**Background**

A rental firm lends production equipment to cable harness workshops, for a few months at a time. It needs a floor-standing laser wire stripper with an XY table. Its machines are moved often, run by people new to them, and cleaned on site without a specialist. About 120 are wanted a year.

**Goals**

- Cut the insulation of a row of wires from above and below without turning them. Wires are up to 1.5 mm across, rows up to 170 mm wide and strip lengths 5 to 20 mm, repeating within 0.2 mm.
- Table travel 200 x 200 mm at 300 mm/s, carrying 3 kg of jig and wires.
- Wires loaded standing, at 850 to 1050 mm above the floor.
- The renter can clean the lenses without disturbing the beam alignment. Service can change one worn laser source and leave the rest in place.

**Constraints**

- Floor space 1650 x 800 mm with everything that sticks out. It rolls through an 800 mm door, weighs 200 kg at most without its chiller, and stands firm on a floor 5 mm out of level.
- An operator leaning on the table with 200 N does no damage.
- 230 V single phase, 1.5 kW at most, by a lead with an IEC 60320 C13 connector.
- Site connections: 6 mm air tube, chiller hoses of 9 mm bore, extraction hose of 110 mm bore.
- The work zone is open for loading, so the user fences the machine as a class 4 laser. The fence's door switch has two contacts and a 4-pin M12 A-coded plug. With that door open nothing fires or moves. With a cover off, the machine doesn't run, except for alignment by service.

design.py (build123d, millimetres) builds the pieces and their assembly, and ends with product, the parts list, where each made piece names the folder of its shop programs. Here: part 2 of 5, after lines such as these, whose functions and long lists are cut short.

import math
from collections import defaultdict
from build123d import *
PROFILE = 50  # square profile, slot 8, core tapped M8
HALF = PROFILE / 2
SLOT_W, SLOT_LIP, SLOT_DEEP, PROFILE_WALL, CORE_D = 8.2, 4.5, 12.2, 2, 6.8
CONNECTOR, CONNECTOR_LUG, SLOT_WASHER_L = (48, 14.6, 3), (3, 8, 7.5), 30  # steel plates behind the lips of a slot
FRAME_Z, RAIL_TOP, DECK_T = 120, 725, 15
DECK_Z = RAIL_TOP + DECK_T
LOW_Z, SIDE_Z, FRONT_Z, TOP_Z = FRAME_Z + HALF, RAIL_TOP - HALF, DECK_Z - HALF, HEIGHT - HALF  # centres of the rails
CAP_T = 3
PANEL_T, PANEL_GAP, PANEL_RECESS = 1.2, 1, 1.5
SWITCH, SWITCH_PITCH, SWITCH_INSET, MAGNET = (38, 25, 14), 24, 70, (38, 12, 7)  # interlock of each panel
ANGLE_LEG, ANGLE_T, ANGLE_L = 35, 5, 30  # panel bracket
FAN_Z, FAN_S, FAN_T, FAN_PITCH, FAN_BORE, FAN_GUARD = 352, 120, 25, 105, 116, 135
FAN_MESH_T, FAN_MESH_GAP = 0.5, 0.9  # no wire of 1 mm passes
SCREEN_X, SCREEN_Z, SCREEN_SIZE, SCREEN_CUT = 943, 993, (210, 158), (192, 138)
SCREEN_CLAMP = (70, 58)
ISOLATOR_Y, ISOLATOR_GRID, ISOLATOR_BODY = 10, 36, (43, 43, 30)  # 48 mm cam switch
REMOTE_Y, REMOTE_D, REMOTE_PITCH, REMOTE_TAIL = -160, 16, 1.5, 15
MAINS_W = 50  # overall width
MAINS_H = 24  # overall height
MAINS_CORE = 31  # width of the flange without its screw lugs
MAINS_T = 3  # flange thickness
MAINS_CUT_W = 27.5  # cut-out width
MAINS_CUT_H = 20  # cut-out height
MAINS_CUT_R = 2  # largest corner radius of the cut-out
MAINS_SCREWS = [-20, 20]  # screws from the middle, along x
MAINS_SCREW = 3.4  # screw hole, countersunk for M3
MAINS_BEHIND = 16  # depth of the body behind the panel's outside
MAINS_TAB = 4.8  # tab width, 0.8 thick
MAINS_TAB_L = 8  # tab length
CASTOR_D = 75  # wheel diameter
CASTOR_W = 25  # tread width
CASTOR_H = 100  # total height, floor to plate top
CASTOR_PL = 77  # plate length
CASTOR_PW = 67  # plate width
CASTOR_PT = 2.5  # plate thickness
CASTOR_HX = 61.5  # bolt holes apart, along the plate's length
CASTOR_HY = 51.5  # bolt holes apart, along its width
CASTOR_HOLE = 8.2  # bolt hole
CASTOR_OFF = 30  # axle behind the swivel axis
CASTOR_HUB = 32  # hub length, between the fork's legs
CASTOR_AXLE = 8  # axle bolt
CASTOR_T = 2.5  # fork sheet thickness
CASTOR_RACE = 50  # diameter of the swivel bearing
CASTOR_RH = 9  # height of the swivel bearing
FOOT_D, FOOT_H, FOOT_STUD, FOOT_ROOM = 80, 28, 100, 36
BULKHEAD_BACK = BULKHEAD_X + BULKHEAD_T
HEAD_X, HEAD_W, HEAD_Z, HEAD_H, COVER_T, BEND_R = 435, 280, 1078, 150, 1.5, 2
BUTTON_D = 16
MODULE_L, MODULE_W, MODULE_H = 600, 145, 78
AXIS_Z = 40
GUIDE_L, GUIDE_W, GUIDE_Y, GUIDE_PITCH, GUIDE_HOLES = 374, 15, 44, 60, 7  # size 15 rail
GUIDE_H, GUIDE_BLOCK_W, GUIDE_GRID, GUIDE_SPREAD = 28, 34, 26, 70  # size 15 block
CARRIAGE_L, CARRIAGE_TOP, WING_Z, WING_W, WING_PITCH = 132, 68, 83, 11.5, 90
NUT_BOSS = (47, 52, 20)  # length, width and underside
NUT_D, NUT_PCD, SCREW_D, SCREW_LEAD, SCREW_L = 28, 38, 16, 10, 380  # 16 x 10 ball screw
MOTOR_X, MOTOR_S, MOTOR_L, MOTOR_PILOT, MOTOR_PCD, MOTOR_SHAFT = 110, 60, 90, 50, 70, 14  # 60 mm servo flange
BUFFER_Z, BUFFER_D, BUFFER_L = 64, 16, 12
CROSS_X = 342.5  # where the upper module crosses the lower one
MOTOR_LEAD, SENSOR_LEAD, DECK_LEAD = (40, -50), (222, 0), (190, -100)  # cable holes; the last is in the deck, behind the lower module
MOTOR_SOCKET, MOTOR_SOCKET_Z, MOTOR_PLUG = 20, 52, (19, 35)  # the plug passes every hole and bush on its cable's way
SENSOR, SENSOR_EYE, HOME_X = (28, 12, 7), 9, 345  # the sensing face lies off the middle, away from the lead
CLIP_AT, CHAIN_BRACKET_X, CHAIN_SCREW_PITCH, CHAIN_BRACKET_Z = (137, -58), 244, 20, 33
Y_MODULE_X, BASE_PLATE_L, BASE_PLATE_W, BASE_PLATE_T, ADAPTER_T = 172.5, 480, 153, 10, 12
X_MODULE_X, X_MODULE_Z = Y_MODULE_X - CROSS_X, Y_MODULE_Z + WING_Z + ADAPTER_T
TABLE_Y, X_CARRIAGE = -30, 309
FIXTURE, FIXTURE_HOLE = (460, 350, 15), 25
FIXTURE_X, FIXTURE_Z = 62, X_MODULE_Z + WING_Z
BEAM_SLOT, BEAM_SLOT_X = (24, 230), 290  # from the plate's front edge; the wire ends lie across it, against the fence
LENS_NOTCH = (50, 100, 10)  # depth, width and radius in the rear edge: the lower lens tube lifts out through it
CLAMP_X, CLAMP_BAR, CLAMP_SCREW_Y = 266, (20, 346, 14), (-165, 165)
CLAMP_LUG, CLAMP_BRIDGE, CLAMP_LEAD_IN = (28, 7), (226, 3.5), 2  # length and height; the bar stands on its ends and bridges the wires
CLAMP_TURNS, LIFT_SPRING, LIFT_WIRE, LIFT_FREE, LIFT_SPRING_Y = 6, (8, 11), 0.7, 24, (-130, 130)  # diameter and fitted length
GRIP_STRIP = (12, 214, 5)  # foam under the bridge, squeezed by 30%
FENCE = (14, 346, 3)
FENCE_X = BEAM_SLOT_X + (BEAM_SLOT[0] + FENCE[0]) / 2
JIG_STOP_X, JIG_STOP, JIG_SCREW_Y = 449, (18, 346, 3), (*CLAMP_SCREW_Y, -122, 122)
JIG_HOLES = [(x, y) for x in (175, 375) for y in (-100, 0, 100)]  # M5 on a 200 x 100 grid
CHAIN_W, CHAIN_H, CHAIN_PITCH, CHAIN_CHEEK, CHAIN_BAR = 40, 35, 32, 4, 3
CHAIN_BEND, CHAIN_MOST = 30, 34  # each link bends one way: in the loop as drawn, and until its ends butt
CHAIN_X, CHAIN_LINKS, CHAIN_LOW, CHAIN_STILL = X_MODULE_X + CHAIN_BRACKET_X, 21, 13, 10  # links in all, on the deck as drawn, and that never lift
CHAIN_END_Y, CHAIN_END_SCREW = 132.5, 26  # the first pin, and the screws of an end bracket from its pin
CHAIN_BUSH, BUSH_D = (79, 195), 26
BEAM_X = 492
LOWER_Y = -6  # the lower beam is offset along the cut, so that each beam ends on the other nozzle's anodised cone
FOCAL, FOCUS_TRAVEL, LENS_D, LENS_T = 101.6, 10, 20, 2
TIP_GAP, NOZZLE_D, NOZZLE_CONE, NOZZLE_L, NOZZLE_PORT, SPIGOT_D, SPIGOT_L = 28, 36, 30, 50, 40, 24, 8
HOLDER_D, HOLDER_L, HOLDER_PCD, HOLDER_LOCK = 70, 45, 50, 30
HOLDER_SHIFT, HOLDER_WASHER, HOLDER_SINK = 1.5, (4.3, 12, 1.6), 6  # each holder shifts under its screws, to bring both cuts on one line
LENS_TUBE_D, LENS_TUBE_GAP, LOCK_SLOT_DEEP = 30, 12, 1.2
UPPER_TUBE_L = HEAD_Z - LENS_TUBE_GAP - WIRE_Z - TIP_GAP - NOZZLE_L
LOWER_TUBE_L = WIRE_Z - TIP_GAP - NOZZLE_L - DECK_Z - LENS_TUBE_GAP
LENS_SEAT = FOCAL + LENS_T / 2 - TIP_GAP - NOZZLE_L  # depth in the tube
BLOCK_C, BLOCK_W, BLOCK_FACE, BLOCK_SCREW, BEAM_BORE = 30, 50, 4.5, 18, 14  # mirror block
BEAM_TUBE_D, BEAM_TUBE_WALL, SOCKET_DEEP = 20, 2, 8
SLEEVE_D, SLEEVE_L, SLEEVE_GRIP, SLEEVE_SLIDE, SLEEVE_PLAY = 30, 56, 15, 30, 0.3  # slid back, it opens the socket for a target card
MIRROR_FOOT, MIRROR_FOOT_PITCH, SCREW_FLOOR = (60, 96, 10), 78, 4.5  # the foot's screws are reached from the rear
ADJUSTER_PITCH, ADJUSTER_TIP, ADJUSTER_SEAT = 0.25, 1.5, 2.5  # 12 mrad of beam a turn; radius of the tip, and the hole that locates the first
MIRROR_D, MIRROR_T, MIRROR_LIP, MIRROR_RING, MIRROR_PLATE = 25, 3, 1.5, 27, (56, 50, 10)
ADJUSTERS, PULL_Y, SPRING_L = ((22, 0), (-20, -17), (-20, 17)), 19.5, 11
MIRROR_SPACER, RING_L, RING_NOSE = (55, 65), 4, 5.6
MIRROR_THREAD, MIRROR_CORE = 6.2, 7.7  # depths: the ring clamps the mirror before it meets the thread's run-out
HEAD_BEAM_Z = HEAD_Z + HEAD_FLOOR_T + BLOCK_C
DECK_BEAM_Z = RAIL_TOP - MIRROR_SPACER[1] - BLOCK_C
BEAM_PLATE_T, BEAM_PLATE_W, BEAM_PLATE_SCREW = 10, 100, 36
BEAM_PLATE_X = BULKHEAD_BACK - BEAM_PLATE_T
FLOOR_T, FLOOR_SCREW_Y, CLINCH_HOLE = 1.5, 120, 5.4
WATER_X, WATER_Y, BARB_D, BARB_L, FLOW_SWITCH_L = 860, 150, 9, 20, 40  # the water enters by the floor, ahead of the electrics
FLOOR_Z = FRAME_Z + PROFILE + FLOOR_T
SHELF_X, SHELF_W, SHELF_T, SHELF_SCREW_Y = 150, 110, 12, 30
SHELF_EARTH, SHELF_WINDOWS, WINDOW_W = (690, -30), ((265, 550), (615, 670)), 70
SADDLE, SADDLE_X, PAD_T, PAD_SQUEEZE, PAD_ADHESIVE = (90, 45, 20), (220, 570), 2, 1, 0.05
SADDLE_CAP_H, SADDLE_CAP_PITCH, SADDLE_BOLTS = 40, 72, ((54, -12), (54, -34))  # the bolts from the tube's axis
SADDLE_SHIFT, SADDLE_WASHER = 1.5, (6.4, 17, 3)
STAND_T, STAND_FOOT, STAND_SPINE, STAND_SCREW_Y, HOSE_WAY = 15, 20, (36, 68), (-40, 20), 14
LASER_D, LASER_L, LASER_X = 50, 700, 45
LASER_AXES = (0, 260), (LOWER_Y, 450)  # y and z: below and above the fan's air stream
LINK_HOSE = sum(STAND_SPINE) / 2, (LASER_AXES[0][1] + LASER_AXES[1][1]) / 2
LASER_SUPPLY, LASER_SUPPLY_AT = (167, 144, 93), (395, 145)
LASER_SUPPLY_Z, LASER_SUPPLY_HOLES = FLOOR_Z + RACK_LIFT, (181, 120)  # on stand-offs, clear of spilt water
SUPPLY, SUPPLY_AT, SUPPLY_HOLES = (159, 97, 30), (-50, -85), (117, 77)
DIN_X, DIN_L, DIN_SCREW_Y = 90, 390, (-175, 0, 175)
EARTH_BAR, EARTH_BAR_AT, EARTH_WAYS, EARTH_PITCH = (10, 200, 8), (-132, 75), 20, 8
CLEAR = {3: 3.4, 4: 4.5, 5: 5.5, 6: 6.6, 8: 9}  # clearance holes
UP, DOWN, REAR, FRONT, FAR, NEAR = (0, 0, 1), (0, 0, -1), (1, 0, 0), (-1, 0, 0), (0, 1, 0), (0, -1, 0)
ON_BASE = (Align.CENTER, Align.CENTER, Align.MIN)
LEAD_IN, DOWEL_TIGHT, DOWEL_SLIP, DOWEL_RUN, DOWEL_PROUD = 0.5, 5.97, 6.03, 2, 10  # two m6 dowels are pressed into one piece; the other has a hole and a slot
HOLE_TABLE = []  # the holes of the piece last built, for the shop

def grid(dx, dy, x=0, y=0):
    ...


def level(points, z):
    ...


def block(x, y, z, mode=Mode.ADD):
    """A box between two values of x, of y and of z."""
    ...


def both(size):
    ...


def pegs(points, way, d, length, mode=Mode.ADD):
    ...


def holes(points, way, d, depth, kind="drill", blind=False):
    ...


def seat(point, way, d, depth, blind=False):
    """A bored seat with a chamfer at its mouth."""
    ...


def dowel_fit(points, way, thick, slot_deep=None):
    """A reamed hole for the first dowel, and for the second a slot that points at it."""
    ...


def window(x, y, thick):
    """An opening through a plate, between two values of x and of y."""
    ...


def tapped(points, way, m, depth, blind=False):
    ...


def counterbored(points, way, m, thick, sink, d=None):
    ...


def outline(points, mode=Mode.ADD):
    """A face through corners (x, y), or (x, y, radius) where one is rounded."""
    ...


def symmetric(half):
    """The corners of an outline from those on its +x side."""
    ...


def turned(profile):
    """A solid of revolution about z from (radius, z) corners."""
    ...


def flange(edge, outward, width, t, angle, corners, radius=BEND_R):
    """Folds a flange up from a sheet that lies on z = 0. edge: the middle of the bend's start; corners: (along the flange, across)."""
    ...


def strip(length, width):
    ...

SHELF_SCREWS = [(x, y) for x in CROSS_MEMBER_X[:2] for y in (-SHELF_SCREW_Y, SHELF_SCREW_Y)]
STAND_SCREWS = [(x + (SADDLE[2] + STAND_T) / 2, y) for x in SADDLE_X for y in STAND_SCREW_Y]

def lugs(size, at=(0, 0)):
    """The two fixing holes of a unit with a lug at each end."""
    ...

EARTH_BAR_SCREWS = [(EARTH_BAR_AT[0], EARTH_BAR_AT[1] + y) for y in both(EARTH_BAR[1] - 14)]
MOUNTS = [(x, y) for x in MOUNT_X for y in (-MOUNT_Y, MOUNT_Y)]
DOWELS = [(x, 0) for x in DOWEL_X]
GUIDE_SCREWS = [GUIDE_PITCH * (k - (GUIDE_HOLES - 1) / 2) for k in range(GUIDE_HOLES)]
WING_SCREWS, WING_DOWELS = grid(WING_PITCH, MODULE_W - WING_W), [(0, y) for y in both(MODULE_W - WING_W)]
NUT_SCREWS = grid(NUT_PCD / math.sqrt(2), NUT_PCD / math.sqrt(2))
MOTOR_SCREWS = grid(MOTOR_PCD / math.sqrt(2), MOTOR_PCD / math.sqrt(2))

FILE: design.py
def make_base_plate():
    t = BASE_PLATE_T
    with BuildPart() as plate:
        with BuildSketch():
            with Locations((MODULE_L - BASE_PLATE_L / 2, 0)):
                RectangleRounded(BASE_PLATE_L, BASE_PLATE_W, 2)
        extrude(amount=t)
        holes(level(MOUNTS + DOWELS, t), DOWN, CLEAR[6], t)
        holes([(*SENSOR_LEAD, t)], DOWN, BUSH_D + 4, t, "cut")
    return plate.part


def make_adapter_plate():
    t = ADAPTER_T
    with BuildPart() as plate:
        with BuildSketch():
            RectangleRounded(MODULE_W + 5, CARRIAGE_L, 3)
        extrude(amount=t)
        counterbored([(y, x, t) for x, y in WING_SCREWS], DOWN, 5, t, 5.5)
        tapped([(x - CROSS_X, y, t) for x, y in MOUNTS[2:6]], DOWN, 6, t)
        dowel_fit([(x - CROSS_X, y, t) for x, y in DOWELS], DOWN, t)
        dowel_fit([(y, x, t) for x, y in WING_DOWELS], DOWN, t)
    return plate.part


FIXTURE_SCREWS, FIXTURE_DOWELS = ([(X_MODULE_X + X_CARRIAGE - FIXTURE_X + x, y) for x, y in points] for points in (WING_SCREWS, WING_DOWELS))
CLAMP_SCREWS, FENCE_SCREWS = ([(x, y) for y in CLAMP_SCREW_Y] for x in (CLAMP_X, FENCE_X))
JIG_SCREWS, LIFT_SPRINGS = [(JIG_STOP_X, y) for y in JIG_SCREW_Y], [(CLAMP_X, y) for y in LIFT_SPRING_Y]


def make_fixture_plate():
    length, width, t = FIXTURE
    with BuildPart() as plate:
        with BuildSketch():
            with Locations((length / 2, 0)):
                RectangleRounded(length, width, 3)
            with Locations((BEAM_SLOT_X, 0)):
                RectangleRounded(*BEAM_SLOT, 6, mode=Mode.SUBTRACT)
            with Locations((length, 0)):
                RectangleRounded(2 * LENS_NOTCH[0], *LENS_NOTCH[1:], mode=Mode.SUBTRACT)
        extrude(amount=t)
        holes([(length / 2, 0, t)], DOWN, FIXTURE_HOLE, t, "cut")
        counterbored(level(FIXTURE_SCREWS, t), DOWN, 5, t, 5.5)
        dowel_fit(level(FIXTURE_DOWELS, t), DOWN, t)
        holes(level(LIFT_SPRINGS, t), DOWN, LIFT_SPRING[0] + 0.5, LIFT_SPRING[1], "seat", True)
        tapped(level(JIG_HOLES + CLAMP_SCREWS + FENCE_SCREWS + JIG_SCREWS, t), DOWN, 5, t)
    return plate.part


def flat_bar(size, screws):
    with BuildPart() as bar:
        with BuildSketch():
            RectangleRounded(*size[:2], 2)
        extrude(amount=size[2])
        holes([(0, y, 0) for y in screws], UP, CLEAR[5], size[2], "cut")
    return bar.part


def make_clamp_bar():
    wide, long, high = CLAMP_BAR
    bevel = CLAMP_BRIDGE[1] + CLAMP_LEAD_IN
    with BuildPart() as bar:
        with BuildSketch(Plane.XZ):
            outline([(bevel - wide / 2, 0), (wide / 2, 0), (wide / 2, high), (-wide / 2, high), (-wide / 2, bevel)])
        extrude(amount=long / 2, both=True)
        block(both(wide), both(CLAMP_BRIDGE[0]), (0, CLAMP_BRIDGE[1]), Mode.SUBTRACT)
        for side in (-1, 1):
            block(both(wide), (side * (long / 2 - CLAMP_LUG[0]), side * long / 2), (CLAMP_LUG[1], high), Mode.SUBTRACT)
        holes([(0, y, 0) for y in CLAMP_SCREW_Y], UP, CLEAR[5], CLAMP_LUG[1])
    return bar.part


def make_lift_spring():  # the envelope of its coil
    r, length = LIFT_SPRING[0] / 2, LIFT_SPRING[1]
    with BuildPart() as spring:
        turned([(r - LIFT_WIRE, 0), (r, 0), (r, length), (r - LIFT_WIRE, length)])
    return spring.part


def make_end_fence():
    return flat_bar(FENCE, CLAMP_SCREW_Y)


def make_jig_stop():
    return flat_bar(JIG_STOP, JIG_SCREW_Y)


def chain_pins(low=CHAIN_LOW, bend=CHAIN_BEND):
    """Each pin of the drag chain from its fixed end on, and how far the link after it has turned up."""
    pin, pins = Vector(CHAIN_X, CHAIN_END_Y, DECK_Z + CHAIN_H / 2), []
    for k in range(CHAIN_LINKS + 1):
        turn = min(max(k + 1 - low, 0) * bend, 180)
        way = Vector(NEAR).rotate(Axis.X, -turn)
        pins.append((pin, way, turn))
        pin = pin + way * CHAIN_PITCH
    return pins


CHAIN_PINS, CHAIN_WALL = chain_pins(), TABLE_Y - MODULE_W / 2
CHAIN_TOP, CHAIN_REACH = CHAIN_PINS[-1][0].Z + CHAIN_H / 2, CHAIN_WALL - CHAIN_PINS[-1][0].Y - CHAIN_END_SCREW
CHAIN_BRACKET_T = 2


def make_chain_bracket():
    """Upside down: its top lies on z = 0, and x runs out from the module's wall."""
    t = CHAIN_BRACKET_T
    fold, drop = t + BEND_R, CHAIN_TOP + t - X_MODULE_Z - CHAIN_BRACKET_Z
    with BuildPart() as bracket:
        block((fold, CHAIN_REACH + 10), both(CHAIN_W), (0, t))
        flange((fold, 0, 0), FRONT, CHAIN_W, t, 90, strip(drop + 8 - fold, CHAIN_W))
        holes([(CHAIN_REACH, y, 0) for y in both(CHAIN_SCREW_PITCH)], UP, CLEAR[4], t, "cut")
        holes([(0, y, drop) for y in both(CHAIN_SCREW_PITCH)], REAR, CLEAR[4], t, "cut")
    return bracket.part


# ---- Lasers and optics ----

def make_laser_shelf():
    t = SHELF_T
    with BuildPart() as plate:
        block((SHELF_X, BEAM_PLATE_X), both(SHELF_W), (0, t))
        holes(level(SHELF_SCREWS, t), DOWN, CLEAR[6], t)
        tapped(level(STAND_SCREWS, t), DOWN, 6, t)
        tapped([(*SHELF_EARTH, t)], DOWN, 4, t)
        for x in SHELF_WINDOWS:
            window(x, both(WINDOW_W), t)
        tapped([(BEAM_PLATE_X, y, t / 2) for y in both(BEAM_PLATE_W - 12)], FRONT, 5, 13, True)
    return plate.part


def make_beam_plate():
    t, margin = BEAM_PLATE_T, MIRROR_FOOT[0] / 2 + 10
    mirrors = [(y, z - FLOOR_Z) for y, z in (*LASER_AXES, (LOWER_Y, DECK_BEAM_Z))]
    with BuildPart() as plate:
        block(both(BEAM_PLATE_W + 10), (0, RAIL_TOP - 5 - FLOOR_Z), (0, t))
        for (_, below), (_, above) in zip(mirrors, mirrors[1:]):
            window(both(WINDOW_W - 20), (below + margin, above - margin), t)
        holes(level(mirrors[:2], t), DOWN, BEAM_BORE, t)
        holes(level(mirrors[2:], t), DOWN, BEAM_TUBE_D + 0.5, t)
        tapped([(x + a, y, t) for x, y in mirrors for a in both(MIRROR_FOOT_PITCH)], DOWN, 6, t)
        holes([(x, SHELF_T / 2, t) for x in both(BEAM_PLATE_W - 12)], DOWN, CLEAR[5], t)
        holes([(x, SIDE_Z - FLOOR_Z, t) for x in (-BEAM_PLATE_SCREW, BEAM_PLATE_SCREW)], DOWN, CLEAR[6], t)
    return plate.part


def make_tube_stand():
    """x is the machine's y, and y runs up from the shelf. Its spine is on the far side, so that each tube lifts out toward the near one."""
    base, edge, (inner, outer) = FLOOR_Z + SHELF_T, SHELF_W / 2, STAND_SPINE
    top = LASER_AXES[1][1] - base
    with BuildPart() as stand:
        with BuildSketch():
            outline([(-edge, 0), (edge, 0), (outer, STAND_FOOT), (outer, top, 3), (inner, top, 3), (inner, STAND_FOOT, 8), (-edge, STAND_FOOT, 3)])
        extrude(amount=STAND_T)
        holes([(x, STAND_FOOT, STAND_T / 2) for x in STAND_SCREW_Y], NEAR, CLEAR[6], STAND_FOOT)
        holes([(LINK_HOSE[0], LINK_HOSE[1] - base, 0)], UP, HOSE_WAY, STAND_T)
        tapped([(y + a, z + b - base, 0) for y, z in LASER_AXES for a, b in SADDLE_BOLTS], UP, 6, STAND_T)
    return stand.part


def saddle_blank(x, y):
    """The tube's axis is the origin."""
    block(x, y, (0, SADDLE[2]))
    pegs([(0, 0, 0)], UP, LASER_D + 2 * PAD_T, SADDLE[2], Mode.SUBTRACT)


def make_tube_saddle():
    width, high, t = SADDLE
    with BuildPart() as saddle:
        saddle_blank((-width / 2, STAND_SPINE[1]), (-high, 0))
        holes(level(SADDLE_BOLTS, 0), UP, 6 + 2 * SADDLE_SHIFT, t)  # sets the tube in height and sideways
        tapped([(x, 0, t / 2) for x in both(SADDLE_CAP_PITCH)], NEAR, 5, 13, True)
    return saddle.part


def make_saddle_cap():
    width, _, t = SADDLE
    with BuildPart() as cap:
        saddle_blank(both(width), (0, SADDLE_CAP_H))
        holes([(x, SADDLE_CAP_H, t / 2) for x in both(SADDLE_CAP_PITCH)], NEAR, CLEAR[5], SADDLE_CAP_H)
    return cap.part


MIRROR_NORMAL = (math.sqrt(0.5), 0, math.sqrt(0.5))
MIRROR_PLANE = Plane((0, 0, 0), x_dir=(1, 0, -1), z_dir=MIRROR_NORMAL)


def make_mirror_block():
    """The beams cross at the origin. The block is screwed down by its underside, and a beam tube enters at -x."""
    c, tip = BLOCK_C, BLOCK_C - 8
    land = -tip - BLOCK_FACE * math.sqrt(2)
    with BuildPart() as body:
        with BuildSketch(Plane.XZ):
            outline([(-c, -c), (tip, -c), (tip, land), (land, tip), (-c, tip)])
        extrude(amount=BLOCK_W / 2, both=True)
        holes([(0, 0, -c)], UP, BEAM_BORE, c + 2)
        holes([(-c, 0, 0)], REAR, BEAM_BORE, c + 2)
        seat((-c, 0, 0), REAR, BEAM_TUBE_D + 0.25, SOCKET_DEEP, True)
        tapped([(0, y, -c) for y in (-BLOCK_SCREW, BLOCK_SCREW)], UP, 5, 13, True)
        tapped([tuple(MIRROR_PLANE.from_local_coords((0, y, -BLOCK_FACE))) for y in (-PULL_Y, PULL_Y)], tuple(-MIRROR_PLANE.z_dir), 4, 8, True)
        holes([tuple(MIRROR_PLANE.from_local_coords((*ADJUSTERS[0], -BLOCK_FACE)))], tuple(-MIRROR_PLANE.z_dir), ADJUSTER_SEAT, 2, blind=True)
    return body.part


def make_mirror_plate():
    t = MIRROR_PLATE[2]
    with BuildPart() as plate:
        with BuildSketch():
            RectangleRounded(*MIRROR_PLATE[:2], 3)
        extrude(amount=t)
        holes([(0, 0, t)], DOWN, MIRROR_D - 3, t)
        holes([(0, 0, t)], DOWN, MIRROR_D + 0.1, t - MIRROR_LIP, "bore", True)
        holes([(0, 0, t)], DOWN, MIRROR_RING - 1, MIRROR_CORE, "bore", True)
        holes([(0, 0, t)], DOWN, MIRROR_RING, MIRROR_THREAD, "fine tap", True)  # M27 x 1
        holes([(0, y, t) for y in (-PULL_Y, PULL_Y)], DOWN, CLEAR[4], t)
        tapped(level(ADJUSTERS, t), DOWN, 4, t)
        HOLE_TABLE[-1]["pitch"] = ADJUSTER_PITCH
    return plate.part


def make_mirror_spring():  # the envelope of a coil of 1 mm wire, 3 longer when free
    with BuildPart() as spring:
        turned([(2.5, 0), (3.5, 0), (3.5, SPRING_L), (2.5, SPRING_L)])
    return spring.part


def make_mirror_spacer():
    d, length = MIRROR_SPACER
    with BuildPart() as spacer:
        turned([(BEAM_BORE / 2, 0), (d / 2 - 0.5, 0), (d / 2, 0.5), (d / 2, length - 0.5), (d / 2 - 0.5, length), (BEAM_BORE / 2, length)])
        for z, way in ((0, UP), (length, DOWN)):
            holes([(0, y, z) for y in (-BLOCK_SCREW, BLOCK_SCREW)], way, CLEAR[5], length / 2)
    return spacer.part


def make_mirror_foot():
    t = MIRROR_FOOT[2]
    with BuildPart() as foot:
        with BuildSketch():
            RectangleRounded(*MIRROR_FOOT[:2], 10)
        extrude(amount=t)
        holes([(0, 0, 0)], UP, BEAM_BORE, t)
        counterbored([(0, y, 0) for y in (-BLOCK_SCREW, BLOCK_SCREW)], UP, 5, t, t - SCREW_FLOOR)
        holes([(0, y, 0) for y in both(MIRROR_FOOT_PITCH)], UP, CLEAR[6], t)
    return foot.part


def make_beam_sleeve():
    """Its spigot, from z = 0, enters a mirror block, and its bore slides on the beam tube."""
    spigot, r, bore, floor = BEAM_TUBE_D / 2, SLEEVE_D / 2, (BEAM_TUBE_D + SLEEVE_PLAY) / 2, SLEEVE_L - SLEEVE_GRIP - SLEEVE_SLIDE
    with BuildPart() as sleeve:
        turned([(BEAM_BORE / 2, 0), (spigot - LEAD_IN, 0), (spigot, LEAD_IN), (spigot, SOCKET_DEEP), (r, SOCKET_DEEP), (r, SLEEVE_L), (bore + LEAD_IN, SLEEVE_L),
                (bore, SLEEVE_L - LEAD_IN), (bore, floor), (BEAM_BORE / 2, floor)])
        tapped([(r, 0, SLEEVE_L - SLEEVE_GRIP / 2)], FRONT, 4, r - bore + 0.5)
    return sleeve.part


SOCKET = BLOCK_C - SOCKET_DEEP  # from a mirror's middle to the floor of its socket
BEAM_TUBES = {"tower": HEAD_BEAM_Z - LASER_AXES[0][1] - 2 * SOCKET, "base": DECK_BEAM_Z - LASER_AXES[1][1] - 2 * SOCKET, "level": BULKHEAD_BACK - BEAM_X - SOCKET}


def beam_tube(run):
    """It covers its run but for the last part, which its sleeve covers."""
    with BuildPart() as tube:
        with BuildSketch():
            Circle(BEAM_TUBE_D / 2)
            Circle(BEAM_TUBE_D / 2 - BEAM_TUBE_WALL, mode=Mode.SUBTRACT)
        extrude(amount=run - SLEEVE_L + SLEEVE_GRIP)
    return tube.part


def make_tower_beam_tube():
    return beam_tube(BEAM_TUBES["tower"])


def make_base_beam_tube():
    return beam_tube(BEAM_TUBES["base"])


def make_level_beam_tube():
    return beam_tube(BEAM_TUBES["level"])


def make_lens_holder():
    r, bore = HOLDER_D / 2, LENS_TUBE_D / 2
    with BuildPart() as holder:
        turned([(bore, 0), (r, 0), (r, HOLDER_L - 1), (r - 1, HOLDER_L), (bore + 0.5, HOLDER_L), (bore, HOLDER_L - 0.5)])
        screws = [(x, 0, HOLDER_L) for x in both(HOLDER_PCD)]
        holes(screws, DOWN, 4 + 2 * HOLDER_SHIFT, HOLDER_L)
        holes(screws, DOWN, HOLDER_WASHER[1] + 2 * HOLDER_SHIFT, HOLDER_SINK, "seat", True)
        tapped([(0, r, HOLDER_LOCK)], NEAR, 5, r - bore + 0.5)
    return holder.part


LENS_TUBE_PLAY, LENS_APERTURE, LENS_THREAD = 0.05, 16, 19


def lens_tube(length):
    """The nozzle screws in at z = 0."""
    r, ring = (LENS_TUBE_D - LENS_TUBE_PLAY) / 2, LENS_SEAT - LENS_T
    with BuildPart() as tube:
        turned([(SPIGOT_D / 2, 0), (r, 0), (r, length - 0.5), (r - 0.5, length), (LENS_APERTURE / 2, length), (LENS_APERTURE / 2, LENS_SEAT),
                (LENS_D / 2 + 0.05, LENS_SEAT), (LENS_D / 2 + 0.05, ring), (SPIGOT_D / 2 - 0.5, ring),
                (SPIGOT_D / 2 - 0.5, LENS_THREAD), (SPIGOT_D / 2, LENS_THREAD)])  # M24 x 1
        with BuildSketch(Plane((0, r, length + LENS_TUBE_GAP - HOLDER_LOCK), x_dir=UP, z_dir=NEAR)):  # slot for the lock screw
            SlotCenterToCenter(2 * FOCUS_TRAVEL - 0.2, 5.2)
        extrude(amount=LOCK_SLOT_DEEP, mode=Mode.SUBTRACT)
    return tube.part


def make_upper_lens_tube():
    return lens_tube(UPPER_TUBE_L)


def make_lower_lens_tube():
    return lens_tube(LOWER_TUBE_L)


NOZZLE_TIP, NOZZLE_BORES, SPIGOT_RELIEF = 7, ((5, 0), (8, 5), (LENS_APERTURE, 20)), (22.4, 2)  # bores: diameter, and where each begins; they pass 15 of the lens


def make_nozzle():
    r, end, relief = NOZZLE_D / 2, NOZZLE_L + SPIGOT_L, NOZZLE_L + SPIGOT_RELIEF[1]
    with BuildPart() as nozzle:
        turned([(0, 0), (NOZZLE_TIP / 2, 0), (r, NOZZLE_CONE), (r, NOZZLE_L), (SPIGOT_RELIEF[0] / 2, NOZZLE_L), (SPIGOT_RELIEF[0] / 2, relief),
                (SPIGOT_D / 2, relief), (SPIGOT_D / 2, end - 0.8), (SPIGOT_D / 2 - 0.8, end), (0, end)])
        for d, z in NOZZLE_BORES:
            pegs([(0, 0, z)], UP, d, end - z, Mode.SUBTRACT)
        holes([(r, 0, NOZZLE_PORT)], FRONT, 12, 1.5, "seat", True)
        tapped([(r - 1.5, 0, NOZZLE_PORT)], FRONT, 6, r - LENS_APERTURE / 2)
    return nozzle.part


# ---- Standard parts ----

def hexagon(across, z, high, mode=Mode.ADD):
    with BuildSketch(Plane.XY.offset(z)) as flats:
        RegularPolygon(across / 2, 6, major_radius=False)
    extrude(flats.sketch, high, mode=mode)


def revolved(profile):
    with BuildPart() as piece:
        turned(profile)
    return piece.part


def make_ring(bore, outside, width):
    return revolved([(bore / 2, 0), (outside / 2, 0), (outside / 2, width), (bore / 2, width)])


def make_pin(d, length):
    return revolved([(0, 0), (d / 2, 0), (d / 2, length), (0, length)])


def make_cap_screw(m, length):  # ISO 4762
    head, key = {3: (5.5, 2.5), 4: (7, 3), 5: (8.5, 4), 6: (10, 5), 8: (13, 6)}[m]
    with BuildPart() as screw:
        turned([(0, -length), (m / 2, -length), (m / 2, 0), (head / 2, 0), (head / 2, m), (0, m)])
        hexagon(key, m / 2, m / 2, Mode.SUBTRACT)
    return screw.part


def make_button_screw(m, length):  # ISO 7380
    head, key = {3: (5.7, 2), 4: (7.6, 2.5), 5: (9.5, 3), 6: (10.5, 4), 8: (14, 5)}[m]
    high = 0.55 * m
    with BuildPart() as screw:
        turned([(0, -length), (m / 2, -length), (m / 2, 0), (head / 2, 0), (head / 2, 0.15 * high), (0.42 * head, 0.55 * high), (0.65 * key, high), (0, high)])
        hexagon(key, 0.4 * high, high, Mode.SUBTRACT)
    return screw.part


def make_sunk_screw(m, length):  # ISO 10642
    with BuildPart() as screw:
        turned([(0, -length), (m / 2, -length), (m / 2, -0.62 * m), (1.12 * m, 0), (0, 0)])
        hexagon(2 * m / 3, -0.4 * m, m, Mode.SUBTRACT)
    return screw.part


def make_thumb_screw(m, length, head, high):
    return revolved([(0, -length), (m / 2, -length), (m / 2, 0), (head / 2, 0), (head / 2, high - 0.5), (head / 2 - 0.5, high), (0, high)])


def make_adjuster():
    return revolved([(0, -20), (2, -20, ADJUSTER_TIP), (2, 0), (5, 0), (5, 5.5), (4.5, 6), (0, 6)])


def make_nut(m, across, high):
    with BuildPart() as nut:
        hexagon(across, 0, high)
        Hole(m / 2)
    return nut.part


def make_lock_nut(m, across, high, collar):  # ISO 10511
    with BuildPart() as nut:
        hexagon(across, 0, high)
        pegs([(0, 0, high)], UP, across - 0.5, collar)
        Hole(m / 2)
    return nut.part


def make_clinch_nut():  # M4
    return revolved([(2, -0.9), (CLINCH_HOLE / 2, -0.9), (CLINCH_HOLE / 2, 0), (3.95, 0), (3.95, 2), (2, 2)])


def make_standoff(m, across, high, stud):
    with BuildPart() as post:
        hexagon(across, 0, high)
        pegs([(0, 0, 0)], DOWN, m, stud)
        pegs([(0, 0, high)], DOWN, m, high - 1.5, Mode.SUBTRACT)
    return post.part


def make_retaining_ring(thread, bore, nose):
    return revolved([(bore / 2, 0), (bore / 2 + 1.4, 0), (bore / 2 + 1.4, nose), (thread / 2, nose), (thread / 2, nose + RING_L), (bore / 2, nose + RING_L)])


def make_slot_nut(m):  # for slot 8; its shoulders lie on z = 0
    with BuildPart() as nut:
        with BuildSketch(Plane.YZ):
            outline(symmetric([(4.35, -6.4), (6.75, -4), (6.75, 0), (3.9, 0), (3.9, 1.2)]))
        extrude(amount=11, both=True)
        Hole(m / 2)
    return nut.part


def make_slot_washer(length):  # bears on the lips at z = 0
    with BuildPart() as plate:
        Box(length, *CONNECTOR[1:], align=ON_BASE)
        Hole(4.2)
    return plate.part


def make_frame_connector():  # its lugs reach out of the slot into two slots of the bar that it holds, which then can't turn
    end, (thick, wide, long) = CONNECTOR[0] / 2, CONNECTOR_LUG
    with BuildPart() as plate:
        add(make_slot_washer(CONNECTOR[0]))
        for side in (-1, 1):
            block((side * (end - thick), side * end), both(wide), (-long, 0))
    return plate.part


def make_panel_switch():  # senses toward -y, and its leads leave at +y
    with BuildPart() as switch:
        Box(*SWITCH, align=ON_BASE)
        holes([(x, 0, 0) for x in both(SWITCH_PITCH)], UP, CLEAR[4], SWITCH[2])
    return switch.part


def make_switch_magnet():
    with BuildPart() as magnet:
        Box(*MAGNET, align=ON_BASE)
    return magnet.part


CORNER_LEG, CORNER_HOLE = 40, 22


def make_corner_bracket():
    with BuildPart() as bracket:
        with BuildSketch():
            outline([(0, 0), (CORNER_LEG, 0), (CORNER_LEG, ANGLE_T), (ANGLE_T, CORNER_LEG), (0, CORNER_LEG)])
        extrude(amount=14, both=True)
        block((ANGLE_T, CORNER_LEG), (ANGLE_T, CORNER_LEG), both(22), Mode.SUBTRACT)
        holes([(CORNER_HOLE, 0, 0)], FAR, CLEAR[6], ANGLE_T)
        holes([(0, CORNER_HOLE, 0)], REAR, CLEAR[6], ANGLE_T)
    return bracket.part


def make_post_cap():
    with BuildPart() as cap:
        with BuildSketch():
            RectangleRounded(PROFILE, PROFILE, 2)
        extrude(amount=CAP_T)
        pegs([(0, 0, 0)], DOWN, CORE_D - 0.4, 10)
        with Locations((0, 0, -4), (0, 0, -7), (0, 0, -10)):  # barbs that bite in the core
            Cone(CORE_D / 2 - 0.2, CORE_D / 2 + 0.2, 2, align=ON_BASE)
    return cap.part


def make_foot_stud():
    with BuildPart() as stud:
        turned([(0, 3), (6, 3), (6, FOOT_H + FOOT_STUD), (0, FOOT_H + FOOT_STUD)])
        hexagon(17, FOOT_H - 7, 7)
    return stud.part


def make_foot_base():
    return revolved([(0, 0), (FOOT_D / 2, 0), (FOOT_D / 2, 13, 6), (14, 19), (11, 20), (6, 20), (6, 3), (0, 3)])


def make_castor_plate():
    with BuildPart() as plate:
        with Locations((0, 0, -CASTOR_PT / 2)):
            Box(CASTOR_PL, CASTOR_PW, CASTOR_PT)
        fillet(plate.edges().filter_by(Axis.Z), 2.5 * CASTOR_PT)
        with GridLocations(CASTOR_HX, CASTOR_HY, 2, 2):
            Hole(CASTOR_HOLE / 2)
        with Locations((0, 0, -CASTOR_PT)):  # upper ball race
            Cone(0.36 * CASTOR_RACE, 0.46 * CASTOR_RACE, 0.45 * CASTOR_RH, rotation=(180, 0, 0), align=(Align.CENTER, Align.CENTER, Align.MIN))
        floor = CASTOR_PT + CASTOR_RH + CASTOR_T
        with Locations((0, 0, -floor / 2 - 0.2)):  # king pin, riveted under the fork
            Cylinder(CASTOR_AXLE / 2 + 1, floor + 0.4 - CASTOR_PT)
        with Locations((0, 0, -floor - 0.2)):
            Cone(0.8 * CASTOR_AXLE + 1, 0.6 * CASTOR_AXLE, 0.3 * CASTOR_AXLE, rotation=(180, 0, 0), align=(Align.CENTER, Align.CENTER, Align.MIN))
        Cylinder(0.8 * CASTOR_AXLE, CASTOR_PT, mode=Mode.SUBTRACT)  # the pin's head lies sunk in the plate
    return plate.part

def make_castor_fork():
    top, axle = -CASTOR_PT - CASTOR_RH, CASTOR_D / 2 - CASTOR_H
    with BuildPart() as fork:
        with BuildSketch(Plane.YZ):  # bent sheet: a crown and two legs
            with Locations((0, top - CASTOR_H)):
                RectangleRounded(CASTOR_HUB + 2 * CASTOR_T, 2 * CASTOR_H, 2.5 * CASTOR_T)
                RectangleRounded(CASTOR_HUB, 2 * CASTOR_H - 2 * CASTOR_T, 1.5 * CASTOR_T, mode=Mode.SUBTRACT)
        extrude(amount=2 * CASTOR_D, both=True)
        with BuildSketch(Plane.XZ):  # outline from the side
            with Locations((-CASTOR_OFF, axle)):
                Circle(1.3 * CASTOR_AXLE)
            with Locations((0, top - CASTOR_RH / 2)):
                Rectangle(CASTOR_RACE, CASTOR_RH)
            with Locations((-CASTOR_OFF - 0.2 * CASTOR_D, axle + 0.49 * CASTOR_D + 6)):
                Circle(5)
            make_hull()
        extrude(amount=CASTOR_D, both=True, mode=Mode.INTERSECT)
        with Locations((-CASTOR_RACE / 2 - CASTOR_D, 0, top)):  # the crown is open above the pedal
            Box(2 * CASTOR_D, CASTOR_HUB, 6 * CASTOR_T, mode=Mode.SUBTRACT)
        with Locations((0, 0, top)):  # lower ball race
            Cone(CASTOR_RACE / 2, 0.46 * CASTOR_RACE, 0.5 * CASTOR_RH, align=(Align.CENTER, Align.CENTER, Align.MIN))
        with Locations((0, 0, top)):
            Cylinder(CASTOR_AXLE / 2 + 1.1, 3 * CASTOR_RH, mode=Mode.SUBTRACT)
        with Locations(Location((-CASTOR_OFF, 0, axle), (90, 0, 0))):
            Cylinder(CASTOR_AXLE / 2, CASTOR_HUB + 2 * CASTOR_T + 1.6 * CASTOR_AXLE)
        for side in (-1, 1):  # bolt head and nut
            with BuildSketch(Plane((-CASTOR_OFF, side * (CASTOR_HUB / 2 + CASTOR_T), axle), (1, 0, 0), (0, side, 0))):
                RegularPolygon(0.8 * CASTOR_AXLE, 6, major_radius=False)
            extrude(amount=0.65 * CASTOR_AXLE)
        with Locations(Location((-CASTOR_OFF - 0.2 * CASTOR_D, 0, axle + 0.49 * CASTOR_D + 6), (90, 0, 0))):
            Cylinder(2.5, CASTOR_HUB + 2 * CASTOR_T + 2)  # the pedal's rivet
    return fork.part


def make_castor_wheel():
    with BuildPart() as wheel:
        with Locations(Location((-CASTOR_OFF, 0, CASTOR_D / 2 - CASTOR_H), (90, 0, 0))):
            Cylinder(CASTOR_D / 2, CASTOR_W)
        fillet(wheel.edges().filter_by(GeomType.CIRCLE), 0.16 * CASTOR_W)
        for side in (-1, 1):
            with Locations(Location((-CASTOR_OFF, side * CASTOR_W / 2, CASTOR_D / 2 - CASTOR_H), (90, 0, 0))):
                Cylinder(0.38 * CASTOR_D, 0.06 * CASTOR_W, mode=Mode.SUBTRACT)  # the rim lies in from the tread
                Cylinder(0.33 * CASTOR_D, 0.6 * CASTOR_W, mode=Mode.SUBTRACT)
        with Locations(Location((-CASTOR_OFF, 0, CASTOR_D / 2 - CASTOR_H), (90, 0, 0))):
            Cylinder(0.9 * CASTOR_AXLE + 2, CASTOR_HUB - 0.4)
            Cylinder(CASTOR_AXLE / 2 + 0.1, 2 * CASTOR_HUB, mode=Mode.SUBTRACT)
    return wheel.part


def make_castor_pedal():
    x, z = -CASTOR_OFF - 0.2 * CASTOR_D, 0.99 * CASTOR_D - CASTOR_H + 6  # its rivet in the fork
    tip = -CASTOR_OFF - CASTOR_D / 2 - 22.7
    with BuildPart() as pedal:
        with BuildSketch(Plane.XZ):
            with Locations((x, z)):
                Circle(4)
            with Locations((x - 0.18 * CASTOR_D, z - 2)):
                Circle(1.3)
            make_hull()
        extrude(amount=CASTOR_HUB / 2 - 0.4, both=True)
        with BuildSketch(Plane.XZ):  # tread plate for the foot
            with Locations((x - 0.18 * CASTOR_D, z - 2), (tip, z - 0.1 * CASTOR_D)):
                Circle(1.3)
            make_hull()
        extrude(amount=CASTOR_HUB / 2 - 0.4, both=True)
        with Locations(Location((x, 0, z), (90, 0, 0))):
            Cylinder(2.6, 2 * CASTOR_HUB, mode=Mode.SUBTRACT)
    return pedal.part


def make_fan_frame():
    with BuildPart() as frame:
        with BuildSketch(Plane.XY, Plane.XY.offset(FAN_T - 4)):
            RectangleRounded(FAN_S, FAN_S, 6)
        extrude(amount=4)
        pegs([(0, 0, 0)], UP, FAN_S - 0.4, FAN_T)
        pegs([(0, 0, 0)], UP, FAN_BORE, FAN_T, Mode.SUBTRACT)
        pegs(level(grid(FAN_PITCH, FAN_PITCH), 0), UP, 9, FAN_T)  # ribbed corners
        pegs([(0, 0, FAN_T)], DOWN, 42, 3.4)
        block(both(FAN_BORE + 1), both(4), (FAN_T - 3.4, FAN_T))
        block(both(4), both(FAN_BORE + 1), (FAN_T - 3.4, FAN_T))
        holes(level(grid(FAN_PITCH, FAN_PITCH), 0), UP, 4.3, FAN_T)
    return frame.part


def make_fan_rotor():
    with BuildPart() as rotor:
        pegs([(0, 0, 1)], UP, 42, FAN_T - 4.4)
        with PolarLocations(37, 7):
            with Locations((0, 0, 11)):
                Box(36, 26, 1.2, rotation=(38, 0, 0))
    return rotor.part


def make_fan_mesh():  # only the warp of its weave is drawn
    pitch = FAN_MESH_T + FAN_MESH_GAP
    with BuildPart() as mesh:
        with BuildSketch():
            RectangleRounded(FAN_S, FAN_S, 6)
        extrude(amount=FAN_MESH_T)
        with BuildSketch():
            with GridLocations(pitch, 0, int(FAN_BORE / pitch) - 1, 1):
                Rectangle(FAN_MESH_GAP, FAN_S)
            Circle(FAN_BORE / 2, mode=Mode.INTERSECT)
        extrude(amount=FAN_MESH_T, mode=Mode.SUBTRACT)
        holes(level(grid(FAN_PITCH, FAN_PITCH), 0), UP, CLEAR[4], FAN_MESH_T)
    return mesh.part


def make_fan_guard():
    with BuildPart() as guard:
        with BuildSketch():
            RectangleRounded(FAN_GUARD, FAN_GUARD, 8)
        extrude(amount=12)
        pegs([(0, 0, 0)], UP, FAN_BORE, 9, Mode.SUBTRACT)
        with BuildSketch(Plane.XY.offset(9)):  # rings of slots between four spokes
            for r in range(57, 16, -8):
                Circle(r)
                Circle(r - 5, mode=Mode.SUBTRACT)
            for turn in (45, 135):
                Rectangle(FAN_GUARD, 4, rotation=turn, mode=Mode.SUBTRACT)
        extrude(amount=3, mode=Mode.SUBTRACT)
        counterbored(level(grid(FAN_PITCH, FAN_PITCH), 12), DOWN, 4, 12, 4, 9)
    return guard.part


SCREEN_DEEP, SCREEN_GLASS = 36, (136, 102)


def make_screen_case():
    with BuildPart() as case:
        with BuildSketch():
            RectangleRounded(*SCREEN_SIZE, 5)
        extrude(amount=5)
        block(both(SCREEN_CUT[0] - 2), both(SCREEN_CUT[1] - 2), (-SCREEN_DEEP, 0))
        pegs(level(grid(2 * SCREEN_CLAMP[0], 2 * SCREEN_CLAMP[1]), -SCREEN_DEEP), UP, 4, 10, Mode.SUBTRACT)
    return case.part


def make_screen_face():
    with BuildPart() as face:
        with BuildSketch():
            RectangleRounded(SCREEN_SIZE[0] - 12, SCREEN_SIZE[1] - 12, 3)
            Rectangle(*SCREEN_GLASS, mode=Mode.SUBTRACT)
        extrude(amount=1.5)
    return face.part


def make_screen_glass():
    with BuildPart() as glass:
        Box(*SCREEN_GLASS, 0.5, align=ON_BASE)
    return glass.part


def make_screen_key():
    with BuildPart() as key:
        with BuildSketch():
            RectangleRounded(16, 10, 2)
        extrude(amount=0.8)
    return key.part


def make_screen_clamp():
    with BuildPart() as clamp:
        block(both(14), (-7, 20), (0, 3))
        block(both(14), (14, 20), (PANEL_T - SCREEN_DEEP, 0))
        holes([(0, 0, 0)], UP, CLEAR[4], 3)
    return clamp.part


def make_button_body(collar):
    r = BUTTON_D / 2
    return revolved([(0, -32), (r - 1, -32), (r - 1, -14), (r, -14), (r, 0), (11, 0), (11, collar - 1), (10, collar), (0, collar)])


def make_button_cap(high):
    return revolved([(0, 0), (9, 0), (9, high, 1.5), (0, high)])


def make_stop_head():
    return revolved([(0, 0), (8, 0), (8, 6), (20, 8), (20, 17, 4), (0, 19)])


def make_selector_knob():  # the lock's barrel and its key
    with BuildPart() as knob:
        pegs([(0, 0, 0)], UP, 20, 4)
        with BuildSketch(Plane.XY.offset(4)):
            SlotOverall(18, 4, rotation=90)
        extrude(amount=16)
    return knob.part


def make_inlet(bore, inner, end, end_l):  # an M20 bulkhead barrel with a hose end on each side
    body, tip = -14 - inner, -14 - inner - end_l
    return revolved([(bore / 2, tip), (end / 2, tip), (end / 2, body), (9.5, body), (9.5, -14), (10, -14), (10, 0), (14, 0), (14, 5), (end / 2, 5), (end / 2, 5 + end_l),
                     (bore / 2, 5 + end_l)])


def make_remote_socket():
    r, contacts = REMOTE_D / 2, grid(3.9, 3.9)
    with BuildPart() as socket:
        turned([(0, -REMOTE_TAIL), (r, -REMOTE_TAIL), (r, 0), (10, 0), (10, 4), (6, 4), (6, -5), (4.2, -5), (4.2, 3.5), (0, 3.5)])
        pegs(level(contacts, 3.5), DOWN, 1, 9, Mode.SUBTRACT)  # for the plug's pins
        pegs(level(contacts, -REMOTE_TAIL), DOWN, 1.4, 4)  # solder ends
    return socket.part


def make_mains_inlet():
    floor = MAINS_T - 16.5  # the pins stand on it
    with BuildPart() as inlet:
        with BuildSketch():
            RectangleRounded(MAINS_CORE, MAINS_H, 2)
            for x in MAINS_SCREWS:
                with Locations((x, 0)):
                    Circle(MAINS_W / 2 - abs(x))
            make_hull()
        extrude(amount=MAINS_T)
        with BuildSketch():
            RectangleRounded(MAINS_CUT_W - 0.4, MAINS_CUT_H - 0.4, MAINS_CUT_R + 0.3)
        extrude(amount=-MAINS_BEHIND)
        with BuildSketch(Plane.XY.offset(MAINS_T)):
            Polygon((-12.3, -8.3), (12.3, -8.3), (12.3, 3.3), (7.3, 8.3), (-7.3, 8.3), (-12.3, 3.3), align=None)
        extrude(amount=-16.5, mode=Mode.SUBTRACT)
        with Locations((-7, -2, floor - 0.5), (7, -2, floor - 0.5), (0, 2, floor - 0.5)):
            Box(2, 4, 15.5, align=(Align.CENTER, Align.CENTER, Align.MIN))
        with Locations((-7, -2, -MAINS_BEHIND), (7, -2, -MAINS_BEHIND), (0, 2, -MAINS_BEHIND)):
            Box(0.8, MAINS_TAB, 2 * MAINS_TAB_L)
        for x in MAINS_SCREWS:
            with Locations((x, 0, MAINS_T)):
                CounterSinkHole(MAINS_SCREW / 2, 3.2)
    return inlet.part


def make_isolator_front():
    with BuildPart() as front:
        with BuildSketch():
            RectangleRounded(48, 48, 3)
        extrude(amount=5)
        holes(level(grid(ISOLATOR_GRID, ISOLATOR_GRID), 0), UP, 4.2, 5)
        pegs([(0, 0, 5)], UP, 29, 3)
        block(both(8), both(34), (8, 25))
        pegs([(0, 0, 0)], DOWN, 6, 6)
    return front.part


def make_isolator():
    with BuildPart() as body:
        with BuildSketch():
            RectangleRounded(*ISOLATOR_BODY[:2], 2)
        extrude(amount=ISOLATOR_BODY[2])
        pegs(level(grid(ISOLATOR_GRID, ISOLATOR_GRID), 0), UP, 4, 12, Mode.SUBTRACT)
        pegs([(0, 0, 0)], UP, 6.2, 6, Mode.SUBTRACT)
    return body.part


def make_air_fitting():  # M6, for 6 mm tube
    with BuildPart() as fitting:
        turned([(1.5, -5), (3, -5), (3, 0), (5.5, 0), (5.5, 13), (4.5, 13), (4.5, 15), (7, 15), (7, 17), (3, 17), (3, 3), (1.5, 3)])
    return fitting.part


def make_cable_bush():  # for plate 15 thick
    r = BUSH_D / 2 - 0.1
    return revolved([(r - 2, -DECK_T - 3), (r - 0.6, -DECK_T - 3), (r + 0.7, -DECK_T - 0.1), (r, -DECK_T - 0.1), (r, 0), (r + 2, 0), (r + 2, 1.5), (r - 2, 1.5)])


def make_cable_hoop():
    with BuildPart() as hoop:
        block(both(14), (12, 72), (0, 52))
        block(both(14), (14, 70), (2, 50), Mode.SUBTRACT)
        block(both(14), (-8, 12), (0, 2))
        holes([(0, 0, 0)], UP, CLEAR[6], 2)
    return hoop.part


def make_hose_clip():  # drawn with the hose wall that it squeezes on the barb
    return make_ring(BARB_D, 13.2, 6)


def make_earth_bar():
    with BuildPart() as bar:
        Box(*EARTH_BAR, align=ON_BASE)
        holes([(0, y - EARTH_BAR_AT[1], 0) for _, y in EARTH_BAR_SCREWS], UP, CLEAR[4], EARTH_BAR[2])
    return bar.part


def make_grip_strip():
    with BuildPart() as foam:
        Box(*GRIP_STRIP, align=ON_BASE)
    return foam.part


def make_cable_clip():
    with BuildPart() as clip:
        block(both(12), (-6, 14), (0, 1.5))
        pegs([(-6, 15, 7)], REAR, 13, 12)
        pegs([(-6, 15, 7)], REAR, 10, 12, Mode.SUBTRACT)
        holes([(0, 0, 0)], UP, CLEAR[4], 1.5)
    return clip.part


def guide_section(length, play, mode=Mode.ADD):
    w, waist = GUIDE_W / 2 + play, 5.5 + play
    with BuildSketch(Plane.YZ) as section:
        outline(symmetric([(w, -play), (w, 6.8), (waist, 8.7), (waist, 10.2), (w, 12), (w, 15 + play)]))
    extrude(section.sketch, length / 2, both=True, mode=mode)


def make_guide_rail():
    with BuildPart() as rail:
        guide_section(GUIDE_L, 0)
        counterbored([(x, 0, 15) for x in GUIDE_SCREWS], DOWN, 4, 15, 5.3, 7.5)
    return rail.part


def make_guide_block():
    with BuildPart() as runner:
        block(both(39.4), both(GUIDE_BLOCK_W), (4.3, GUIDE_H))
        block(both(61.4), both(33), (4.3, GUIDE_H - 1.2))  # end caps with wipers
        guide_section(62, 0.15, Mode.SUBTRACT)
        pegs(level(grid(GUIDE_GRID, GUIDE_GRID), GUIDE_H), DOWN, 4, 5, Mode.SUBTRACT)
    return runner.part


def make_ball_screw():
    r, end = SCREW_D / 2, SCREW_L
    return revolved([(0, -51), (5, -51), (5, -36), (6, -36), (6, 0), (r, 0), (r, end - 0.5), (7, end), (5, end), (5, end + 8), (4.8, end + 8), (4.8, end + 9.1), (5, end + 9.1), (5, end + 11), (0, end + 11)])


def make_ball_nut():
    with BuildPart() as nut:
        pegs([(0, 0, 0)], UP, 48, 10)
        block(both(48), both(40), (0, 10), Mode.INTERSECT)
        pegs([(0, 0, 0)], DOWN, NUT_D, NUT_BOSS[0])
        Hole(SCREW_D / 2)
        holes(level([*NUT_SCREWS, (-NUT_PCD / 2, 0), (NUT_PCD / 2, 0)], 0), UP, CLEAR[5], 10)
    return nut.part


def make_bearing_nut():
    with BuildPart() as nut:
        turned([(6, 0), (11, 0), (11, 8), (6, 8)])
        with PolarLocations(11, 4):
            Box(4, 3, 16, mode=Mode.SUBTRACT)
    return nut.part


def make_circlip():
    with BuildPart() as clip:
        turned([(4.8, 0), (7, 0), (7, 1), (4.8, 1)])
        block(both(2), (0, 8), (0, 1), Mode.SUBTRACT)
    return clip.part


def make_coupling():
    with BuildPart() as coupling:
        turned([(MOTOR_SHAFT / 2, 0), (15, 0), (15, 13), (13, 13), (13, 22), (15, 22), (15, 35), (5, 35), (5, 18), (MOTOR_SHAFT / 2, 18)])
        for z in (0, 24):  # slit hubs with their clamp screws
            block(both(1), (0, 15), (z, z + 11), Mode.SUBTRACT)
            pegs([(-9, 10.5, z + 5.5)], REAR, 4, 18)
    return coupling.part


def make_servo_motor():
    with BuildPart() as motor:
        with BuildSketch():
            RectangleRounded(MOTOR_S, MOTOR_S, 3)
        extrude(amount=-MOTOR_L)
        with BuildSketch(Plane.XY.offset(-7)):  # the corners are cut away for the screws
            with Locations(*grid(MOTOR_S, MOTOR_S)):
                RectangleRounded(21, 21, 4)
        extrude(amount=-MOTOR_L, mode=Mode.SUBTRACT)
        block((MOTOR_LEAD[1] - MOTOR_SOCKET / 2, -MOTOR_S / 2), [MOTOR_SOCKET_Z - AXIS_Z + a for a in both(MOTOR_SOCKET)],
              [MOTOR_LEAD[0] - MOTOR_X + a for a in both(MOTOR_SOCKET)])  # swivelling socket for power and encoder
        pegs([(0, 0, 0)], UP, MOTOR_PILOT, 3)
        holes(level(MOTOR_SCREWS, 0), DOWN, CLEAR[5], 7)
        pegs([(0, 0, 3)], DOWN, MOTOR_SHAFT + 0.1, 63, Mode.SUBTRACT)
    return motor.part


def make_servo_rotor():
    return make_pin(MOTOR_SHAFT, 90)


def make_buffer():
    return revolved([(0, -8), (2, -8), (2, 0), (BUFFER_D / 2, 0), (BUFFER_D / 2, BUFFER_L, 1), (0, BUFFER_L)])


def make_flat_unit(length, width, high):  # with one sunk M3 screw
    with BuildPart() as unit:
        Box(length, width, high, align=ON_BASE)
        counterbored([(0, 0, high)], DOWN, 3, high, high - 3, 6)
    return unit.part


def make_proximity_sensor():
    with BuildPart() as sensor:
        add(make_flat_unit(*SENSOR))
        pegs([(SENSOR_EYE, 0, SENSOR[2])], DOWN, 8, 0.2, Mode.SUBTRACT)  # sensing face
    return sensor.part


def make_laser_supply():
    length, width, high = LASER_SUPPLY
    with BuildPart() as unit:
        Box(*LASER_SUPPLY, align=ON_BASE)
        block((length / 2 - 12, length / 2), both(width), (high - 10, high), Mode.SUBTRACT)
        block(both(length + 26), both(width), (0, 2))
        holes(level(grid(*LASER_SUPPLY_HOLES), 0), UP, CLEAR[4], 2)
    return unit.part


def make_lugged_unit(length, width, high):  # a case with a terminal ledge and a fixing lug at each end
    with BuildPart() as unit:
        Box(length, width, high, align=ON_BASE)
        block((length / 2 - 12, length / 2), both(width), (high - 10, high), Mode.SUBTRACT)
        block(both(length + 22), both(min(width, 30)), (0, 2))
        holes(level(lugs((length,)), 0), UP, CLEAR[4], 2)
    return unit.part


def make_regulator():
    with BuildPart() as unit:
        add(make_lugged_unit(40, 40, 44))
        pegs([(-4, 0, 44)], UP, 22, 22)
    return unit.part


def make_power_supply():
    length, width, high = SUPPLY
    with BuildPart() as unit:
        Box(*SUPPLY, align=ON_BASE)
        block((length / 2 - 17, length / 2), both(width), (high - 12, high), Mode.SUBTRACT)
        pegs(level(grid(*SUPPLY_HOLES), 0), UP, 3, 4, Mode.SUBTRACT)
    return unit.part


def make_din_rail():  # EN 60715, 35 x 7.5
    with BuildPart() as rail:
        with BuildSketch(Plane.XZ):
            outline(symmetric([(13.5, 0), (13.5, 6.5), (17.5, 6.5), (17.5, 7.5), (12.5, 7.5), (12.5, 1)]))
        extrude(amount=DIN_L / 2, both=True)
        holes([(0, y, 0) for y in DIN_SCREW_Y], UP, CLEAR[4], 1)
    return rail.part


def make_din_unit(width, high):  # clips on the 35 mm rail
    with BuildPart() as unit:
        with BuildSketch(Plane.XZ):
            outline(symmetric([(17.5, 7.5), (17.5, 6.5), (16.9, 6.5), (16.9, 5.5), (18.5, 3), (44, 3), (44, high - 18), (23, high - 18), (23, high)]))
        extrude(amount=width / 2, both=True)
    return unit.part


LASER_PORT, LASER_PIN, LASER_STUB = 280, 315, 40  # from the tube's middle and axis


def make_laser_tube():
    r, end = LASER_D / 2, LASER_L / 2
    with BuildPart() as tube:
        turned([(0, -end), (14, -end), (14, 15 - end), (r, 25 - end), (r, end - 25), (14, end - 15), (14, end), (0, end)])
        pegs([(0, 0, -LASER_PORT)], NEAR, BARB_D, LASER_STUB)  # water enters below, at the anode's end
        pegs([(0, 0, LASER_PORT)], FAR, BARB_D, LASER_STUB)  # and leaves on top, so that the jacket vents
        pegs([(0, 0, z) for z in (-LASER_PIN, LASER_PIN)], FRONT, 5, LASER_STUB)  # electrodes
    return tube.part


def make_electrode_boot():
    """Grips the pin and its lead, and is sealed to the glass with silicone. z runs out from the tube's axis."""
    with BuildPart() as boot:
        turned([(2.4, 20), (10, 20), (10, LASER_STUB + 6), (5, LASER_STUB + 25), (2.5, LASER_STUB + 25), (2.5, LASER_STUB), (2.4, LASER_STUB)])
        Cylinder(LASER_D / 2, 30, rotation=(0, 90, 0), mode=Mode.SUBTRACT)
    return boot.part


def chain_cheeks(pin, eye):
    """Both sides of a link: its pin at the origin, its eye one pitch along x, and y toward the inside of the bend. The ends butt when straight and when fully bent."""
    h, w, lap = CHAIN_H / 2, CHAIN_W / 2, CHAIN_CHEEK / 2
    slant = 0.1 + h * math.tan(math.radians(CHAIN_MOST / 2))
    end = [(0.1, -h), (0.1, 0), (slant, h)]
    with BuildSketch(Plane.XY.offset(-w), Plane.XY.offset(w - CHAIN_CHEEK)) as cheeks:
        outline([*end, *[(CHAIN_PITCH - x, y) for x, y in end[::-1]]])
    extrude(cheeks.sketch, CHAIN_CHEEK)
    for side, out in ((1, UP), (-1, DOWN)):
        inside, outside = side * (w - CHAIN_CHEEK), side * w
        if pin:
            pegs([(0, 0, outside)], back(out), 26.4, lap + 0.1, Mode.SUBTRACT)
            pegs([(0, 0, inside)], out, 26, lap - 0.1)
            pegs([(0, 0, inside)], out, 8, CHAIN_CHEEK)
        if eye:
            pegs([(CHAIN_PITCH, 0, inside)], out, 26.4, lap, Mode.SUBTRACT)
            pegs([(CHAIN_PITCH, 0, outside)], back(out), 26, lap)
            pegs([(CHAIN_PITCH, 0, outside)], back(out), 8.1, lap, Mode.SUBTRACT)


def make_chain_link():
    with BuildPart() as link:
        chain_cheeks(True, True)
        for side in (-1, 1):
            block((9, CHAIN_PITCH - 9), (side * (CHAIN_H / 2 - CHAIN_BAR), side * CHAIN_H / 2), both(CHAIN_W))
    return link.part


def make_chain_end(moving):
    screws = CHAIN_END_SCREW if moving else CHAIN_PITCH - CHAIN_END_SCREW
    with BuildPart() as end:
        chain_cheeks(moving, not moving)
        block((0.1, CHAIN_PITCH - 0.1), (-CHAIN_H / 2, CHAIN_CHEEK - CHAIN_H / 2), both(CHAIN_W))
        holes([(screws, -CHAIN_H / 2, z) for z in both(CHAIN_SCREW_PITCH)], FAR, 4 if moving else CLEAR[4], CHAIN_CHEEK)
    return end.part


# ---- Where each copy lies, in the order of assembly ----

PLACES, BODIES, JOINS, EARTH_LUGS, SWITCHES = defaultdict(list), defaultdict(list), [], {}, {}


def at(point, z=UP, x=None):
    """A place whose z points along z. Unless x is given, a level z keeps y upright."""
    if x is None:
        x = REAR if abs(z[2]) == 1 else Vector(UP).cross(Vector(z))
    return Plane(point, x_dir=x, z_dir=z).location


def back(way):
    return tuple(-v for v in way)


class Stage:
    """Steps of assembly, in the coordinates of one sub-assembly."""

    def __init__(self, base=Location(), body="frame"):
        self.base, self.body, self.steps = base, body, []

    def point(self, point):
        return [round(v, 3) for v in (self.base * Location(point)).position]

    def way(self, way):
        return [round(v, 5) for v in (self.base * Location(way)).position - self.base.position]

    def copy(self, name, place, body=None):
        PLACES[name].append(self.base * place)
        BODIES[body or self.body].append(f"{name}-{len(PLACES[name])}")
        return BODIES[body or self.body][-1]

    def step(self, names, way, travel):
        self.steps.append({"put": names, "from": self.way(way), "travel": travel})
        return names

    def put(self, name, place, way=UP, travel=40, body=None):
        return self.step([self.copy(name, place, body)], way, travel)[0]

    def many(self, name, points, way, travel=20, body=None):
        return self.step([self.copy(name, at(p, way), body) for p in points], way, travel)

    def screws(self, name, points, way=UP, body=None, room=10):
        return self.many(name, points, way, int(name.rpartition("x")[2]) + room, body)

    def group(self, name, way, travel, base=Location(), body=None):
        inner = Stage(self.base * base, body or self.body)
        self.steps.append({"group": name, "steps": inner.steps})
        self.step(["@" + name], way, travel)
        return inner

    def leaves(self, *moves):
        """Gives the last step a way in of several straight moves, listed from its place outward."""
        self.steps[-1] = {"put": self.steps[-1]["put"], "path": [list(move) for move in moves]}


def join(a, b, how):
    JOINS.append([a, b, how])


line = Stage()
MEMBERS = []  # each bar of the frame: its group, its start, its direction, its length, what slides into its slots, and whether it has connectors


def member(name, start, along, length, travel=60, x=None):
    """A bar that comes from above. A rail's connectors slide down the slots of its posts, and are tightened through them."""
    group = line.group(f"{name} {len(PLACES[name]) + 1} with its nuts", UP, travel)
    MEMBERS.append((group, Vector(start), Vector(along), length, [], name.endswith("rail")))
    return group.put(name, at(start, along, x))


def in_slot(name, face, normal, facing=1):
    """Puts a nut or plate behind the lips of the slot at a point on a bar's face."""
    for _, start, along, length, nuts, _ in MEMBERS:
        run = (face - normal * HALF - start).dot(along)
        if 0 < run < length and (start + along * run + normal * HALF - face).length < 0.1:
            nuts.append((run, name, at(face - normal * SLOT_LIP, tuple(normal * facing), along)))
